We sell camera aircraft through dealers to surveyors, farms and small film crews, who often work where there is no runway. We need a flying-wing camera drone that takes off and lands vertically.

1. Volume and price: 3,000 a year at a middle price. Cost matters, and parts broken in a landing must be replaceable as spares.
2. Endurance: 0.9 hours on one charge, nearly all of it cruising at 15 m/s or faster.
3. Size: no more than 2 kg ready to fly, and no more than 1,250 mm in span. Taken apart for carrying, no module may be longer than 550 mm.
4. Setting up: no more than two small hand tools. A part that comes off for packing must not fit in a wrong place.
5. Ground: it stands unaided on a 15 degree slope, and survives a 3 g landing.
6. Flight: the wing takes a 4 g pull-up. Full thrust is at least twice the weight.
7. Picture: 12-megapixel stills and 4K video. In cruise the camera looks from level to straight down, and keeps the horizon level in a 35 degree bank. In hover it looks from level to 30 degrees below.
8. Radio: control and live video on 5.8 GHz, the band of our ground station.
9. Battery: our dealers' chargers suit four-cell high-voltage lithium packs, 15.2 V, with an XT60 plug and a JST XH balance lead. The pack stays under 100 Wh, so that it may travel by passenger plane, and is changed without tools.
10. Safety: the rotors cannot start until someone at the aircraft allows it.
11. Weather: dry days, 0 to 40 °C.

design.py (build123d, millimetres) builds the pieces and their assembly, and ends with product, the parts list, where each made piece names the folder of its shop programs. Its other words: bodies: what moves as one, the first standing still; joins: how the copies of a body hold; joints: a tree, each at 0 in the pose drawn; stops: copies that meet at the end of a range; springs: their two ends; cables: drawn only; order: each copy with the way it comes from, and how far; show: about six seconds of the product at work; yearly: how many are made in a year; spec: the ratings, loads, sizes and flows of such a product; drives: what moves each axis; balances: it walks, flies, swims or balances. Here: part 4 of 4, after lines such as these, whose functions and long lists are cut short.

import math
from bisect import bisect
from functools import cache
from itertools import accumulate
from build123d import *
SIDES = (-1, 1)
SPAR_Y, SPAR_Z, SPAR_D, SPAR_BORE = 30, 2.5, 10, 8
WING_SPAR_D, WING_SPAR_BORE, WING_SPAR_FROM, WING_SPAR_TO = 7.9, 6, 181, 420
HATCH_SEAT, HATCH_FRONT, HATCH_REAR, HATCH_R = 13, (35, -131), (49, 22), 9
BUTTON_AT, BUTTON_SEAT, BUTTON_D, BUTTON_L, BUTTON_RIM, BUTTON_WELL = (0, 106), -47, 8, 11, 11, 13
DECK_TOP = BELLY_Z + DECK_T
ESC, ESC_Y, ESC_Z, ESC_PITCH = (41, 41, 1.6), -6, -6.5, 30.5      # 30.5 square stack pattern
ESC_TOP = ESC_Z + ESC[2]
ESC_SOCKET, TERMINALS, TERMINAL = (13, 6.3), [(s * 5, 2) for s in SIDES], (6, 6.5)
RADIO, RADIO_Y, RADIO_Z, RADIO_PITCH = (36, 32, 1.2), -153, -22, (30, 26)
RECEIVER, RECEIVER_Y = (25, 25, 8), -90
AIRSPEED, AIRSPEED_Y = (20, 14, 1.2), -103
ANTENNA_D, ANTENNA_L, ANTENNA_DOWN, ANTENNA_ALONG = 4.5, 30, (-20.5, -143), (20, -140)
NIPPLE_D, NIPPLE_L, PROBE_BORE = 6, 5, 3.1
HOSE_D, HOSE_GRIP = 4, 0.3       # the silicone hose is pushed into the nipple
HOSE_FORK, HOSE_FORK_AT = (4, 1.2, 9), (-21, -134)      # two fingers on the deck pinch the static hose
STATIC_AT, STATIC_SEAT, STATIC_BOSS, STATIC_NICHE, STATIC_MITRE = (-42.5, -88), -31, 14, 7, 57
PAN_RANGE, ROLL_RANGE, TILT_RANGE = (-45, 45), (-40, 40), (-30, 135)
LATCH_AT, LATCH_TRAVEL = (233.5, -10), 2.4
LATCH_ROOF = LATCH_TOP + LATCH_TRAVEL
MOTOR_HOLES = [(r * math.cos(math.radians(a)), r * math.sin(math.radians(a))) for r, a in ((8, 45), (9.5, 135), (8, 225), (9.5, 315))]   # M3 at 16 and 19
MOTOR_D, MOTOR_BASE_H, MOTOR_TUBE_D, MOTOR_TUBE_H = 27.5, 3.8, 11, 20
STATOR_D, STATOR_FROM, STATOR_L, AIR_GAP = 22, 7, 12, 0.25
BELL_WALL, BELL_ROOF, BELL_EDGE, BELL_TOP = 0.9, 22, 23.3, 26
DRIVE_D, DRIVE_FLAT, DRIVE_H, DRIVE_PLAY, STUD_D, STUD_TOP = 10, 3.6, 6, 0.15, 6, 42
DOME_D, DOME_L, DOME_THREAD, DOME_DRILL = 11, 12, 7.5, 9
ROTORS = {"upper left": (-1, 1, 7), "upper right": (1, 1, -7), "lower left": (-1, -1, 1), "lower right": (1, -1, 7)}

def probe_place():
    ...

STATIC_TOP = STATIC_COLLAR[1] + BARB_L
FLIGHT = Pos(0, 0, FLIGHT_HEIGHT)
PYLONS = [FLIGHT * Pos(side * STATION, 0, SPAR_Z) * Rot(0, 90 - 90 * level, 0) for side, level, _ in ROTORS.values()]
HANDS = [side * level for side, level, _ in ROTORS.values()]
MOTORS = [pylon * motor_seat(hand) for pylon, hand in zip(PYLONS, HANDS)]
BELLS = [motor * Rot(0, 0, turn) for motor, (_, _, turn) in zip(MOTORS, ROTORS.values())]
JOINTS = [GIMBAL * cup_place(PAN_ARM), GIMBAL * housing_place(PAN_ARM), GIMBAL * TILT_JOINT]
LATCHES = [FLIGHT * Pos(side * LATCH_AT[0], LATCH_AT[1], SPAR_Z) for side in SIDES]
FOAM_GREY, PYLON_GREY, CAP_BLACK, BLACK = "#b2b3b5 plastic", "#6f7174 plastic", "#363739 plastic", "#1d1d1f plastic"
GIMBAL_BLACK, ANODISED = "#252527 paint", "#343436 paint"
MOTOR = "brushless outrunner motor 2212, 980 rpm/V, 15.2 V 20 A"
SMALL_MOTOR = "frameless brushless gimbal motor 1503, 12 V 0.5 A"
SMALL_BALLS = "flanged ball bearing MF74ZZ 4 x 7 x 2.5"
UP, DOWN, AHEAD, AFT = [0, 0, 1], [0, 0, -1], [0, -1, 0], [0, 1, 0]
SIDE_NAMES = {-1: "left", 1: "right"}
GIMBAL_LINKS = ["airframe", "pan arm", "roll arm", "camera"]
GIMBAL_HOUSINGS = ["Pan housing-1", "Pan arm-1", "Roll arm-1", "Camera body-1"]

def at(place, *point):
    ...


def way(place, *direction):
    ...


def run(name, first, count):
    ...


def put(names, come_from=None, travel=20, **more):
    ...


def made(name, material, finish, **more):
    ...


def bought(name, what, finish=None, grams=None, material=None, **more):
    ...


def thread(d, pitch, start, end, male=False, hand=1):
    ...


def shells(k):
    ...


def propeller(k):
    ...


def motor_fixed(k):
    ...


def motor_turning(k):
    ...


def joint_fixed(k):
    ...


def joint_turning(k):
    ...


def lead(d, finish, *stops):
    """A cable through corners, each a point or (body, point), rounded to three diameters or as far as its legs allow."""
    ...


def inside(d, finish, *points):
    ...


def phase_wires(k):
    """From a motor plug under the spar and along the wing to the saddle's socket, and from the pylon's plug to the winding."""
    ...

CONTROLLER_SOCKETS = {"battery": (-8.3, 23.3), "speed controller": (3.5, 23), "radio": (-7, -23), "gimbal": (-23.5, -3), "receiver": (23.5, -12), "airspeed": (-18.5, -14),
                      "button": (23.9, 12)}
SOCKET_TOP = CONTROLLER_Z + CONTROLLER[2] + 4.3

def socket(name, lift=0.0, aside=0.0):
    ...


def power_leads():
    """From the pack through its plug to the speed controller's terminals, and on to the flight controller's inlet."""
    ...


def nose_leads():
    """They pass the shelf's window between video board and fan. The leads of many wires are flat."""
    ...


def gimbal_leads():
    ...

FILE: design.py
def cables():
    barb, hose_z, static_top = 2.5, DECK_TOP + 6, STATIC_SEAT + STATIC_TOP
    button_x = CONTROLLER_SOCKETS["button"][0]
    return [
        *power_leads(),
        *[wire for k in range(4) for wire in phase_wires(k)],
        inside(1.8, "white rubber", (0, ESC_Y - 17.5, ESC_TOP + 4.2), (0, ESC_Y - 17.5, SOCKET_TOP + 8), socket("speed controller", 8), socket("speed controller")),
        inside(1.6, "green rubber", socket("receiver"), socket("receiver", 6), (19.5, -58, SOCKET_TOP + 6), (19.5, -28, SOCKET_TOP + 6), (8.5, -28, SOCKET_TOP + 6),
               (8.5, -58, SOCKET_TOP + 6), (0, RECEIVER_Y + 10.5, SOCKET_TOP + 6), (0, RECEIVER_Y + 10.5, HATCH_SEAT)),
        inside(1.6, "white rubber", socket("airspeed"), socket("airspeed", 6), (-14, AIRSPEED_Y + 9, SOCKET_TOP + 6), (-7.5, AIRSPEED_Y + 3, SOCKET_TOP), (-7.5, AIRSPEED_Y + 3, DECK_TOP + 5.4)),
        inside(1.6, "orange rubber", socket("radio"), socket("radio", 8), (-7, -104, SOCKET_TOP + 8), (-7, -110, -5), (-5, RADIO_Y + 3, -5), (-4, RADIO_Y + 3, RADIO_Z + 4.2)),
        inside(1.2, "red rubber", socket("button"), socket("button", 5), (button_x, -32, SOCKET_TOP + 5), (button_x, -32, -12.5), (button_x, 70, -12.5), (*BUTTON_AT, -20),
               (*BUTTON_AT, BUTTON_SEAT + BUTTON_L)),
        inside(1.1, "black rubber", (4, RADIO_Y + 5, RADIO_Z + 1.5), (4, RADIO_Y + 5, -8.2), (ANTENNA_DOWN[0], ANTENNA_DOWN[1], -8.2), (*ANTENNA_DOWN, DECK_TOP + 2.5)),
        inside(1.1, "black rubber", (4, RADIO_Y - 3, RADIO_Z + 1.5), (4, RADIO_Y - 3, -10), (ANTENNA_ALONG[0], RADIO_Y - 3, -10), (ANTENNA_ALONG[0], RADIO_Y + 7, -12.4),
               (*ANTENNA_ALONG, DECK_TOP + ANTENNA_D / 2)),
        *nose_leads(),
        # the hoses run on, 5 into the mast's nipple, 8 over the static tube's barb, and over the sensor's barbs
        lead(HOSE_D, "clear", at(FLIGHT * probe_place(), 0, 0, -NIPPLE_L), at(FLIGHT * probe_place(), 0, 0, -26), at(FLIGHT, barb, AIRSPEED_Y - 11, hose_z)),
        inside(HOSE_D, "clear", (-barb, AIRSPEED_Y - 11, hose_z), (-barb, HOSE_FORK_AT[1], hose_z), (STATIC_AT[0] + 2.5, HOSE_FORK_AT[1], hose_z), (*STATIC_AT, hose_z), (*STATIC_AT, static_top)),
        *gimbal_leads()]


def pylon_steps(k):
    pylon, motor, n = PYLONS[k], MOTORS[k], k + 1
    inboard, (outer, inner) = way(pylon, -HANDS[k], 0, 0), shells(k)
    return [
        {"group": f"motor {n}", "steps": [put(f"Motor mount-{n}"), put(motor_fixed(k) + motor_turning(k), way(motor, 0, 0, 1), 15),
                                          put(run("Motor screw with thread lock", 4 * k + 1, 4), way(motor, 0, 0, -1), 25)]},
        {"group": f"pylon {n}", "steps": [put(outer), put(f"@motor {n}", inboard, 45), put(f"Pylon plug-{n}", inboard, 15), put(inner, inboard, 45),
                                          put(run("Shell screw", 4 * k + 1, 4) + run("Mount screw", 2 * k + 1, 2), inboard, 30), put(f"Leg foot-{n}", AFT, 12)]}]


def saddle_steps(k):
    pylon, (side, level, _) = PYLONS[k], list(ROTORS.values())[k]
    steps = [put(f"Saddle {list(ROTORS)[k]}-1"), *[put(f"{name}-{k + 1}", way(pylon, 0, 0, 1), 15) for name in ("Pylon socket", "Lock nut", "Tenon cap", "Tenon cap screw")]]
    if level < 0:
        steps += [put(f"Wing latch-{k - 1}", UP, 20), put(f"Latch spring-{k - 1}", UP, 12)]
    return {"group": f"saddle {k + 1}", "steps": steps}


def wing_steps(side):
    name, n = SIDE_NAMES[side], (side + 3) // 2
    return [{"group": f"{name} spars", "steps": [put(f"Root rib {name}-1"), put([f"Wing spar-{n}", f"Wing rod-{n}"], [side, 0, 0], 70)]},
            {"group": f"{name} wing", "steps": [put(f"Outer wing {name}-1"), put(f"@{name} spars", DOWN, 30), put(f"Spar cover {name}-1", DOWN, 15)]}]


def joint_steps(k):
    """A gimbal joint: the housing takes bearings and stator, then the link that it carries, and last the encoder."""
    n, front, back = k + 1, way(JOINTS[k], 0, 0, 1), way(JOINTS[k], 0, 0, -1)
    bearings = [put([f"Gimbal bearing outer ring-{b}", f"Gimbal bearing inner ring-{b}"], side, 8) for b, side in ((2 * n - 1, back), (2 * n, front))]
    steps = [put(GIMBAL_HOUSINGS[k]), *bearings, put(f"Gimbal stator-{n}", front, 10), put(f"@{GIMBAL_LINKS[n]}", front, 45),
             *[put(f"{name}-{n}", back, 8) for name in ("Magnet shim", "Encoder magnet", "Encoder board")]]
    if k:
        steps += rotor_steps(k - 1)
    return {"group": GIMBAL_LINKS[k] if k else "gimbal", "steps": steps}


def cover_steps(k):
    back = way(JOINTS[k], 0, 0, -1)
    return [put(f"Joint cover-{k}", back, 6), put(run("Cover screw with nylon patch", 2 * k - 1, 2), back, 8)]


def rotor_steps(k):
    back = way(JOINTS[k], 0, 0, -1)
    return [put(f"Gimbal shaft-{k + 1}", back, 12), put(f"Gimbal rotor-{k + 1}", back, 12)]


product = {
    "name": "VTOL flying wing camera drone",
    "yearly": 3000,
    "pieces": {
        **{name: piece for foam in ("Centre wing", "Belly", "Top hatch", "Battery door", "Radio door", "Channel cover left", "Channel cover right", "Outer wing left", "Outer wing right",
                                    "Spar cover left", "Spar cover right")
           for name, piece in made(foam, "foam", FOAM_GREY).items()},
        **{name: piece for nylon in ("Root rib left", "Root rib right", *[f"Saddle {corner}" for corner in ROTORS], "Pylon outer shell A", "Pylon inner shell A", "Pylon outer shell B", "Pylon inner shell B")
           for name, piece in made(nylon, "PA6-GF30", PYLON_GREY).items()},
        **made("Motor mount", "PA6-GF30", "#55575a plastic"), **made("Leg foot", "TPU", PYLON_GREY),
        **made("Deck", "PA6-GF30", BLACK), **made("Nose frame", "PA6-GF30", BLACK), **made("Hatch bush", "ASA", BLACK), **made("Tenon cap", "PA6-GF30", PYLON_GREY),
        **made("Nose cap", "ASA", CAP_BLACK), **made("Probe mast", "ASA", PYLON_GREY), **made("Probe tube", "stainless steel 304", "stainless steel"),
        **made("Static tube", "aluminium 6061-T6", "aluminium"),
        **made("Wing latch", "aluminium 6061-T6", "aluminium"), **made("Latch spring", "stainless steel 304", "stainless steel"),
        **made("Propeller CCW", "PA6-GF30", BLACK), **made("Propeller CW", "PA6-GF30", BLACK),
        # the bright nuts are M6 right-hand and the black ones M6 left-hand, so that drag tightens both; the flats drive the hub, and a nylon pellet locks the nut
        **{name: piece for shade, finish, hand in (("bright", "aluminium", 1), ("black", ANODISED, -1))
           for name, piece in made(f"Propeller nut {shade}", "aluminium 6061-T6", finish, threads=[thread(STUD_D, 1, (0, 0, 0), (0, 0, DOME_THREAD), hand=hand)]).items()},
        **made("Flight controller", "FR4", "black plastic"), **made("Gimbal driver", "FR4", "green plastic"), **made("Encoder board", "FR4", "green plastic"),
        **made("Gimbal base", "PC", BLACK), **made("Pan housing", "aluminium 6061-T6", ANODISED),
        **made("Pan arm", "aluminium A380", GIMBAL_BLACK), **made("Roll arm", "aluminium A380", GIMBAL_BLACK), **made("Camera body", "aluminium A380", "#3c3d3f paint"),
        **made("Gimbal shaft", "stainless steel 303", "stainless steel"), **made("Joint cover", "ASA", BLACK), **made("Camera back", "ASA", BLACK),
        **made("Lens ring", "aluminium 6061-T6", "aluminium"),

        **bought("Centre spar", "roll-wrapped carbon tube 10 x 8 x 481, half its plies at 45 degrees", BLACK, 21, "carbon fibre"), **bought("Centre rod", "carbon tube 4 x 2.5 x 446", BLACK, 5.2, "carbon fibre"),
        **bought("Wing spar", "carbon tube 7.9 x 6 x 239", BLACK, 7.6, "carbon fibre"), **bought("Wing rod", "carbon tube 4 x 2.5 x 220", BLACK, 2.6, "carbon fibre"),
        **bought("Motor base", MOTOR, ANODISED, 6, "aluminium", threads=[thread(3, 0.5, (*hole, 0), (*hole, MOTOR_BASE_H)) for hole in MOTOR_HOLES]),
        **bought("Motor stator", MOTOR, "steel", 12, "steel"), **bought("Motor winding", MOTOR, "copper", 10, "copper"),
        **bought("Motor magnet ring", MOTOR, "nickel", 16.6, "steel"),
        **{name: piece for turn, hand in (("CCW", 1), ("CW", -1)) for name, piece in bought(
            f"Motor bell {turn}", MOTOR, "aluminium", 6.5, "aluminium", threads=[thread(STUD_D, 1, (0, 0, BELL_TOP + DRIVE_H + 1), (0, 0, STUD_TOP), True, hand)]).items()},
        **bought("Motor bearing outer ring", MOTOR, "steel", 0.7, "steel"), **bought("Motor bearing inner ring", MOTOR, "steel", 0.3, "steel"),
        **bought("Motor circlip", MOTOR, "blackened steel", 0.1, "steel"),
        **bought("Hub washer", "disc spring 12 x 6.2 x 0.6", "blackened steel", 0.4, "spring steel"),
        **bought("Locking pellet", "nylon thread-locking pellet 2.6 x 2.7", "#2f5fa8 plastic", 0.02, "PA6"),
        **bought("Gimbal stator", SMALL_MOTOR, "copper", 2.9, "steel"),
        **bought("Gimbal rotor", SMALL_MOTOR, "nickel", 2, "steel"),
        **bought("Gimbal bearing outer ring", SMALL_BALLS, "steel", 0.25, "steel"), **bought("Gimbal bearing inner ring", SMALL_BALLS, "steel", 0.1, "steel"),
        **bought("Encoder magnet", "diametric ring magnet 7 x 4 x 3, N42H", "nickel", 0.6, "steel"), **bought("Magnet shim", "shim ring 4 x 5 x 0.3", "brass", 0.02, "brass"),
        **bought("Camera module", "camera module 12 MP 4K, 1/2.3 inch, 24 mm f/2.8 lens, with inertial sensor, 3.3 V 0.7 W", BLACK, 5),
        **bought("Lens window", "coated glass window 6.5 x 0.7", "#15181f plastic", 0.05, "glass"),
        **bought("Video board", "4K video encoder and recorder board with heat sink and fan header, 12 V 3 W", ANODISED, 15),
        **bought("Fan", "fan 30 x 30 x 7, 12 V 0.5 W, 1.7 l/s", BLACK, 5, "PBT-GF30"),
        **bought("Card socket", "microSD push-push socket on a flex extension", "steel", 0.8),
        **bought("Radio", "5.8 GHz control and video radio module with heat sink, 7 to 26 V 5 W", ANODISED, 20),
        **bought("Antenna", "5.8 GHz sleeve dipole antenna with U.FL lead", BLACK, 1.5),
        **bought("Satellite receiver", "GNSS receiver module with compass and 25 mm patch antenna, 5 V 0.25 W", "#c9b08a plastic", 12),
        **bought("Airspeed sensor", "differential pressure sensor module MS4525DO, 5 V", "#d9d4c5 plastic", 3),
        **bought("Speed controller", "four-in-one brushless speed controller 4 x 30 A, 15.2 V, with current sensor, MR30 sockets and M3 terminals", "#1c2c55 plastic", 20,
                 threads=[thread(3, 0.5, (*place, ESC[2]), (*place, ESC[2] + TERMINAL[1])) for place in TERMINALS]),
        **bought("Ring lug", "crimp ring lug M3 for 14 AWG", "tin", 0.5, "copper"),
        **bought("Safety button", "illuminated push button 8 mm, 3.3 V, with three-wire lead", "#b02a22 plastic", 2),
        **bought("Barometer foam", "open-cell foam cap 5 x 5 x 4", "black rubber", 0.01, "foam"),
        **bought("Bulk capacitor", "electrolytic capacitor 1000 uF 25 V", "#22303f plastic", 2.5),
        **bought("Battery", "high-density lithium polymer battery 4S HV 15.2 V 6.5 Ah 98.8 Wh, 60 A for seconds, with protection board, thermistor and JST XH balance socket", "#30353d plastic", 460),
        **bought("Battery pad", "self-adhesive EVA foam pad 42 x 8 x 3", "black rubber", 0.1, "foam"),
        **bought("Battery pull tab", "self-adhesive woven pull tab 16 x 70", "#b02a22 fabric", 0.3, "fabric"),
        **bought("Battery strap", "hook-and-loop battery strap 16 x 220", "#b02a22 fabric", 3, "fabric"),
        **bought("Battery socket", "XT60E-M panel connector, male, 60 A", "yellow plastic", 4.5), **bought("Battery plug", "XT60 cable connector, female, 60 A", "yellow plastic", 3.5),
        **bought("Pylon socket", "MR30 three-pole connector, female, 30 A peak", "yellow plastic", 1),
        **{name: piece for plug in ("Pylon plug", "Motor plug") for name, piece in bought(plug, "MR30 three-pole connector, male, 30 A peak", "yellow plastic", 1).items()},
        **bought("Damper", "silicone gimbal damping ball 8 mm", "#3a3a3c rubber", 0.3, "silicone"), **bought("Grommet", "silicone board grommet 5 mm", "#2f5fa8 rubber", 0.1, "silicone"),
        **{name: {"bought": "TAPPING 2.2x9.5", "finish": "blackened steel"} for name in ("Shell screw", "Saddle screw", "Cap screw", "Socket screw")},
        **bought("Grommet sleeve", "flanged brass eyelet 2.8 x 2.2 x 4.5", "brass", 0.15, "brass"), **bought("Mount screw", "TAPPING 2.2x13", "blackened steel"),
        **{name: {"bought": "TAPPING 2.2x6.5"} for name in ("Radio screw", "Video board screw", "Driver screw", "Tenon cap screw")},
        **{name: {"bought": "TAPPING 2.9x9.5"} for name in ("Speed controller screw", "Nose screw", "Fan screw")},
        **bought("Motor screw with thread lock", "ISO7380 M3x6", "blackened steel"), **bought("Lock screw", "ISO7380 M3x10", "blackened steel"),
        **bought("Terminal screw with nylon patch", "ISO7380 M3x6"),
        **{name: {"bought": "ISO7045 M2x8", "finish": "blackened steel"} for name in ("Hatch screw", "Pan screw with nylon patch", "Controller screw with nylon patch")},
        **bought("Sensor screw with thread lock", "ISO7045 M1.6x4"), **bought("Cover screw with nylon patch", "ISO7045 M1.6x4", "blackened steel"),
        **bought("Lock nut", "ISO10511 M3"), **bought("Insert", "INSERT M2x4"), **bought("Door magnet", "MAGNET 5x2")},

    "bodies": {
        "airframe": ["Centre wing-1"],
        **{f"{corner} rotor": motor_turning(k) + propeller(k) for k, corner in enumerate(ROTORS)},
        "pan arm": joint_turning(0) + joint_fixed(1),
        "roll arm": joint_turning(1) + joint_fixed(2),
        "camera": joint_turning(2) + ["Camera module-1", *run("Sensor screw with thread lock", 1, 2), "Lens ring-1", "Lens window-1", "Camera back-1"],
        "left latch": ["Wing latch-1"], "right latch": ["Wing latch-2"]},

    "joins": [
        # the foam is primed, and takes a contact adhesive; the centre spar is bonded to saddles and cradles with epoxy
        *[[name, "Centre wing-1", "glue"] for name in ("Belly-1", "Deck-1", "Centre spar-1", "Centre rod-1", "Channel cover left-1", "Channel cover right-1", "Probe mast-1")],
        *[[f"Saddle {corner}-1", other, "glue"] for corner in ROTORS for other in ("Centre wing-1", "Centre spar-1")],
        ["Deck-1", "Belly-1", "glue"], ["Deck-1", "Centre spar-1", "glue"], ["Probe tube-1", "Probe mast-1", "glue"],
        ["Static tube-1", "Belly-1", "glue"], ["Safety button-1", "Belly-1", "glue"],
        *[[part, host, "glue"] for n, name in enumerate(SIDE_NAMES.values(), 1) for part in (f"Wing spar-{n}", f"Wing rod-{n}")
          for host in (f"Outer wing {name}-1", f"Spar cover {name}-1", f"Root rib {name}-1")],
        *[[f"{part} {name}-1", f"Outer wing {name}-1", "glue"] for name in SIDE_NAMES.values() for part in ("Root rib", "Spar cover")],
        *[[bush, "Top hatch-1" if n < 4 else "Radio door-1", "glue"] for n, bush in enumerate(run("Hatch bush", 1, 6))],
        # the inserts are knurled and set with heat
        *[[insert, "Deck-1", "press"] for insert in run("Insert", 1, 10)],
        *[join for n in range(1, 5) for join in ([f"Door magnet-{n}", "Belly-1", "glue"], [f"Door magnet-{n + 4}", "Battery door-1", "glue"], [f"Door magnet-{n}", f"Door magnet-{n + 4}", "magnet"])],
        *[join for k in range(4) for join in (
            [f"Pylon plug-{k + 1}", shells(k)[0], "glue"], [f"Pylon plug-{k + 1}", f"Pylon socket-{k + 1}", "press"], [f"Motor plug-{k + 1}", "Speed controller-1", "press"],
            [f"Locking pellet-{k + 1}", propeller(k)[2], "press"],
            *[[f"Leg foot-{k + 1}", shell, "snap"] for shell in shells(k)])],
        # pad, airspeed sensor, receiver and card socket sit on adhesive tape, and the strap closes by hook and loop
        *[[name, "Deck-1", "glue"] for name in ("Antenna-1", "Antenna-2", "Airspeed sensor-1", "Battery pad-1")], ["Card socket-1", "Nose frame-1", "glue"],
        ["Bulk capacitor-1", "Speed controller-1", "solder"], ["Barometer foam-1", "Flight controller-1", "glue"], ["Battery pull tab-1", "Battery-1", "glue"],
        ["Satellite receiver-1", "Top hatch-1", "glue"], ["Battery plug-1", "Battery socket-1", "press"], ["Battery strap-1", "Battery-1", "tie"], ["Battery strap-1", "Deck-1", "tie"],
        *[[damper, host, "snap"] for damper in run("Damper", 1, 4) for host in ("Gimbal base-1", "Nose frame-1")],
        # the miniature bearings slide in, and are bonded under preload with retaining compound
        *[join for k in range(3) for join in (
            [f"Gimbal stator-{k + 1}", GIMBAL_HOUSINGS[k], "glue"], [f"Encoder board-{k + 1}", GIMBAL_HOUSINGS[k], "glue"],
            *[[ring_copy, GIMBAL_HOUSINGS[k], "glue"] for ring_copy in run("Gimbal bearing outer ring", 2 * k + 1, 2)],
            *[[ring_copy, f"Gimbal shaft-{k + 1}", "glue"] for ring_copy in run("Gimbal bearing inner ring", 2 * k + 1, 2)],
            [f"Gimbal shaft-{k + 1}", GIMBAL_HOUSINGS[k + 1], "press"], [f"Gimbal rotor-{k + 1}", GIMBAL_HOUSINGS[k + 1], "glue"],
            [f"Encoder magnet-{k + 1}", f"Gimbal shaft-{k + 1}", "glue"])],
        ["Camera back-1", "Camera body-1", "glue"], ["Lens ring-1", "Camera body-1", "glue"], ["Lens window-1", "Lens ring-1", "glue"]],

    "joints": [
        *[{"name": f"{corner} rotor", "type": "hinge", "on": "airframe", "moves": f"{corner} rotor", "at": at(motor, 0, 0, STATOR_FROM + STATOR_L / 2), "axis": way(motor, 0, 0, 1)}
          for corner, motor in zip(ROTORS, MOTORS)],
        *[{"name": name, "type": "hinge", "on": GIMBAL_LINKS[k], "moves": GIMBAL_LINKS[k + 1], "at": at(JOINTS[k], 0, 0, 7), "axis": axis, "range": list(travel)}
          for k, (name, axis, travel) in enumerate((("pan", UP, PAN_RANGE), ("roll", AFT, ROLL_RANGE), ("tilt", [1, 0, 0], TILT_RANGE)))],
        *[{"name": f"{name} latch", "type": "slide", "on": "airframe", "moves": f"{name} latch", "at": at(latch, 0, 0, 0), "axis": UP, "range": [0, LATCH_TRAVEL]}
          for name, latch in zip(SIDE_NAMES.values(), LATCHES)]],
    "stops": [{"joint": f"{name} latch", "at": travel, "between": [f"Wing latch-{n}", f"Saddle {level} {name}-1"]}
              for n, name in enumerate(SIDE_NAMES.values(), 1) for travel, level in ((0, "lower"), (LATCH_TRAVEL, "upper"))],
    "springs": [{"copy": f"Latch spring-{n}", "from": [f"{name} latch", at(latch, 0, 0, 0)], "to": ["airframe", at(latch, 0, 0, LATCH_ROOF)]}
                for n, (name, latch) in enumerate(zip(SIDE_NAMES.values(), LATCHES), 1)],
    # A rotor lifts 3.9 N in hover, 4.5 N at 7,900 rpm and 0.056 N m, and gives 10.5 N at 12,000 rpm and 0.13 N m. Nose up, the gimbal's weight asks 2.2 mN m of the pan motor.
    "drives": [
        *[{"joint": f"{corner} rotor", "by": [f"Motor stator-{n}", f"Motor magnet ring-{n}"], "rated": 0.1, "peak": 0.18, "speed": 72000} for n, corner in enumerate(ROTORS, 1)],
        *[{"joint": name, "by": [f"Gimbal stator-{n}", f"Gimbal rotor-{n}"], "rated": 0.012, "peak": 0.02, "speed": speed}
          for n, (name, speed) in enumerate((("pan", 180), ("roll", 100), ("tilt", 120)), 1)]],
    "balances": True,

    # Rails. Battery 15.2 V (17.4 V full), 19 A in hover and 60 A for seconds at full thrust: XT60, 14 AWG, ring lugs, speed controller with the bulk capacitor.
    # Each rotor: one channel of the speed controller, 6.5 A in hover and 15 A at most; three thin-walled 18 AWG phase wires with an MR30 plug at each end; no sensor, no brake.
    # Flight controller: 15.2 V 2.5 A by 18 AWG and an XT30 (J1), into three fused branches; the four throttle lines come by the seven-pole lead (J2).
    #   Flight, 1 A fuse: 5 V 0.5 A and 3.3 V for the processor, the satellite receiver with compass (J3), the airspeed sensor (J5) and the safety button (J7).
    #   Radio, 1 A fuse: battery voltage, 0.4 A (J4).
    #   Payload, 3 A fuse: 12 V 2.4 A, over three 1 A contacts each way (J6) to the gimbal driver. It feeds the gimbal motors (1.5 A when all three stall) and,
    #   by the driver's spur socket, the video board with camera and fan (0.35 A). A fault here stops neither the processor nor the radio.
    # The receiver's lead has a loop, so that the hatch lifts far enough to unplug it; the video lead is plugged into the radio through the radio door.
    # Gimbal motors: one DRV8311 each on the driver, 12 V 0.5 A; the driver makes its own 3.3 V; each joint's bundle of nine wires, 0.3 each, brings its three phases
    # and 3.3 V and SPI for its MA710 encoder. A pair in the camera's lead, soldered to two lands of the flex tail, brings I2C to its inertial sensor.
    # The stators' leads are potted in their holes.
    # Camera: fifteen micro-coaxial lines, 0.25 each, through the three shafts to the video board, which feeds the radio and the card socket under the chin.
    # The fan draws air through the chin over the video board's fins, and blows it over the radio's, out through the radio door and the tail.
    # Safety button: until it is pressed the throttle lines stay off, and its lamp shows when they are live; pressed again it stops the rotors. The XT60 plug cuts everything.
    "cables": cables(),

    "order": [
        *[saddle_steps(k) for k in range(4)],

        {"group": "deck", "steps": [put("Deck-1"), put(run("Insert", 1, 4) + run("Insert", 7, 4), UP, 8), put(run("Insert", 5, 2), DOWN, 8), put("Battery socket-1", DOWN, 20), put(run("Socket screw", 1, 2), DOWN, 20),
                                    put("Antenna-1", UP, 35), put("Antenna-2", UP, 10),
                                    put("Airspeed sensor-1", UP, 15), put("Battery pad-1", AFT, 10), put("Radio-1", DOWN, 30), put(run("Radio screw", 1, 4), DOWN, 20)]},
        {"group": "belly", "steps": [put("Belly-1"), put(run("Door magnet", 1, 4), DOWN, 30), put("Static tube-1", UP, 20), put("Safety button-1", DOWN, 20)]},
        {"group": "probe", "steps": [put("Probe mast-1"), put("Probe tube-1", AHEAD, 10)]},
        {"group": "controller", "steps": [put("Flight controller-1"), put(run("Grommet", 1, 4), UP, 8), put(run("Grommet sleeve", 1, 4), UP, 8), put("Barometer foam-1", UP, 8)]},
        {"group": "speed controller", "steps": [put("Speed controller-1"), put("Bulk capacitor-1", UP, 15)]},
        {"group": "battery", "steps": [put("Battery-1"), put("Battery pull tab-1", [1, 0, 0], 45)]},
        *[{"group": f"nut {k + 1}", "steps": [put(propeller(k)[2]), put(propeller(k)[3], way(bell, 1, 0, 0), 5)]} for k, bell in enumerate(BELLS)],
        {"group": "hatch", "steps": [put("Top hatch-1"), put(run("Hatch bush", 1, 4), UP, 15), put("Satellite receiver-1", DOWN, 12)]},
        {"group": "radio door", "steps": [put("Radio door-1"), put(run("Hatch bush", 5, 2), DOWN, 18)]},
        {"group": "battery door", "steps": [put("Battery door-1"), put(run("Door magnet", 5, 4), UP, 6)]},
        {"group": "lens", "steps": [put("Lens ring-1"), put("Lens window-1", AFT, 3)]},
        {"group": "camera", "steps": [put("Camera body-1"), *rotor_steps(2), put("@lens", AHEAD, 5), put("Camera module-1", AFT, 25),
                                      put(run("Sensor screw with thread lock", 1, 2), AFT, 15), put("Camera back-1", AFT, 5)]},
        *[joint_steps(k) for k in (2, 1, 0)],
        # The gimbal is wired with all three encoders open. The camera's lead, plugged in before the camera is closed, is drawn out through the shafts, plug end on.
        # The joints' bundles are fed in from the pan housing, bare end first, and soldered to their pads. Their flex tail passes the base's slot edgewise to the driver. The covers go on last.
        {"group": "damped base", "steps": [put("@gimbal"), put("Gimbal base-1", UP, 10), put("Gimbal driver-1", UP, 10), put(run("Pan screw with nylon patch", 1, 2) + run("Driver screw", 1, 2), UP, 12),
                                           *cover_steps(1), *cover_steps(2), put(run("Damper", 1, 4), UP, 10)]},
        {"group": "frame", "steps": [put("Nose frame-1"), put("Card socket-1", DOWN, 20)]},
        {"group": "nose", "steps": [put("@damped base"), put("@frame", UP, 15), put("Fan-1", UP, 35), put(run("Fan screw", 1, 2), AFT, 15),
                                    put("Video board-1", UP, 30), put(run("Video board screw", 1, 4), UP, 20),
                                    put("Nose cap-1", AHEAD, 65), put(run("Cap screw", 1, 2), AFT, 12)]},
        *[step for k in range(4) for step in pylon_steps(k)],
        *[step for side in SIDES for step in wing_steps(side)],
        put("Centre wing-1"), put(["Centre spar-1", "Centre rod-1"], DOWN, 30),
        put("@saddle 1", UP, 25), put("@saddle 2", UP, 25), put("@saddle 3", DOWN, 25), put("@saddle 4", DOWN, 25), put(run("Saddle screw", 1, 4), DOWN, 15),
        put(["Channel cover left-1", "Channel cover right-1"], DOWN, 20), put("@deck", DOWN, 40), put("@belly", DOWN, 40), put("@probe", way(probe_place(), 0, 0, 1), 15),
        put("@speed controller", UP, 50), *[put(run(name, 1, count), UP, 50) for name, count in (("Speed controller screw", 4), ("Ring lug", 2), ("Terminal screw with nylon patch", 2), ("Motor plug", 4))],
        put("@controller", UP, 50), put(run("Controller screw with nylon patch", 1, 4), UP, 50),
        put("@nose", AHEAD, 40), put(run("Nose screw", 1, 2), DOWN, 35),
        put("@radio door", DOWN, 25), put(run("Hatch screw", 5, 2), DOWN, 25), put("@hatch", UP, 25), put(run("Hatch screw", 1, 4), UP, 25),
        *[step for k, (side, level, _) in enumerate(ROTORS.values()) for step in (put(f"@pylon {k + 1}", [0, 0, level], 40), put(f"Lock screw-{k + 1}", [side, 0, 0], 15))],
        *[put(f"@{name} wing", [side, 0, 0], 70, aside={f"Wing latch-{(side + 3) // 2}": [0, 0, LATCH_TRAVEL]}) for side, name in SIDE_NAMES.items()],
        put("@battery", DOWN, 70), put("Battery strap-1", in_place="threaded"), put("Battery plug-1", DOWN, 55), put("@battery door", DOWN, 35),
        *[put(name, way(motor, 0, 0, 1), 25) for k, motor in enumerate(MOTORS) for name in (*propeller(k)[:2], f"@nut {k + 1}")]],

    "show": [
        {"move": {f"{corner} rotor": 720 * hand for corner, hand in zip(ROTORS, HANDS)}, "seconds": 1},
        *[{"move": {**{f"{corner} rotor": (720 + 1440 * n) * hand for corner, hand in zip(ROTORS, HANDS)}, **view}, "seconds": 1.25, "steady": True}
          for n, view in enumerate(({"pan": 40, "tilt": 25, "roll": 20}, {"pan": -40, "tilt": 45, "roll": -25}, {"pan": 0, "tilt": 135, "roll": 0}, {"tilt": 0}), 1)]],

    "spec": {"grams": 1580, "size": [1100, None, None], "volts": 15.2, "watts": 84, "run_hours": 0.9, "use": "outdoor", "rpm": 7900,
             # full thrust of a rotor; a foot in a landing at 3 g; an outer wing's lift in a pull-up at 4 g, on its spar and on its foam
             "loads": [{"on": "Motor base-2", "newtons": 11, "way": way(MOTORS[1], 0, 0, 1), "at": at(MOTORS[1], 0, 0, BELL_TOP)},
                       {"on": "Leg foot-2", "newtons": 15, "way": [0.45, -0.89, 0]},
                       {"on": "Wing spar-2", "newtons": 17, "way": UP, "at": at(FLIGHT, 375, SPAR_Y, SPAR_Z)},
                       {"on": "Outer wing right-1", "newtons": 17, "way": UP, "at": at(FLIGHT, 375, SPAR_Y, SPAR_Z + WING_SPAR_D)}]},
}
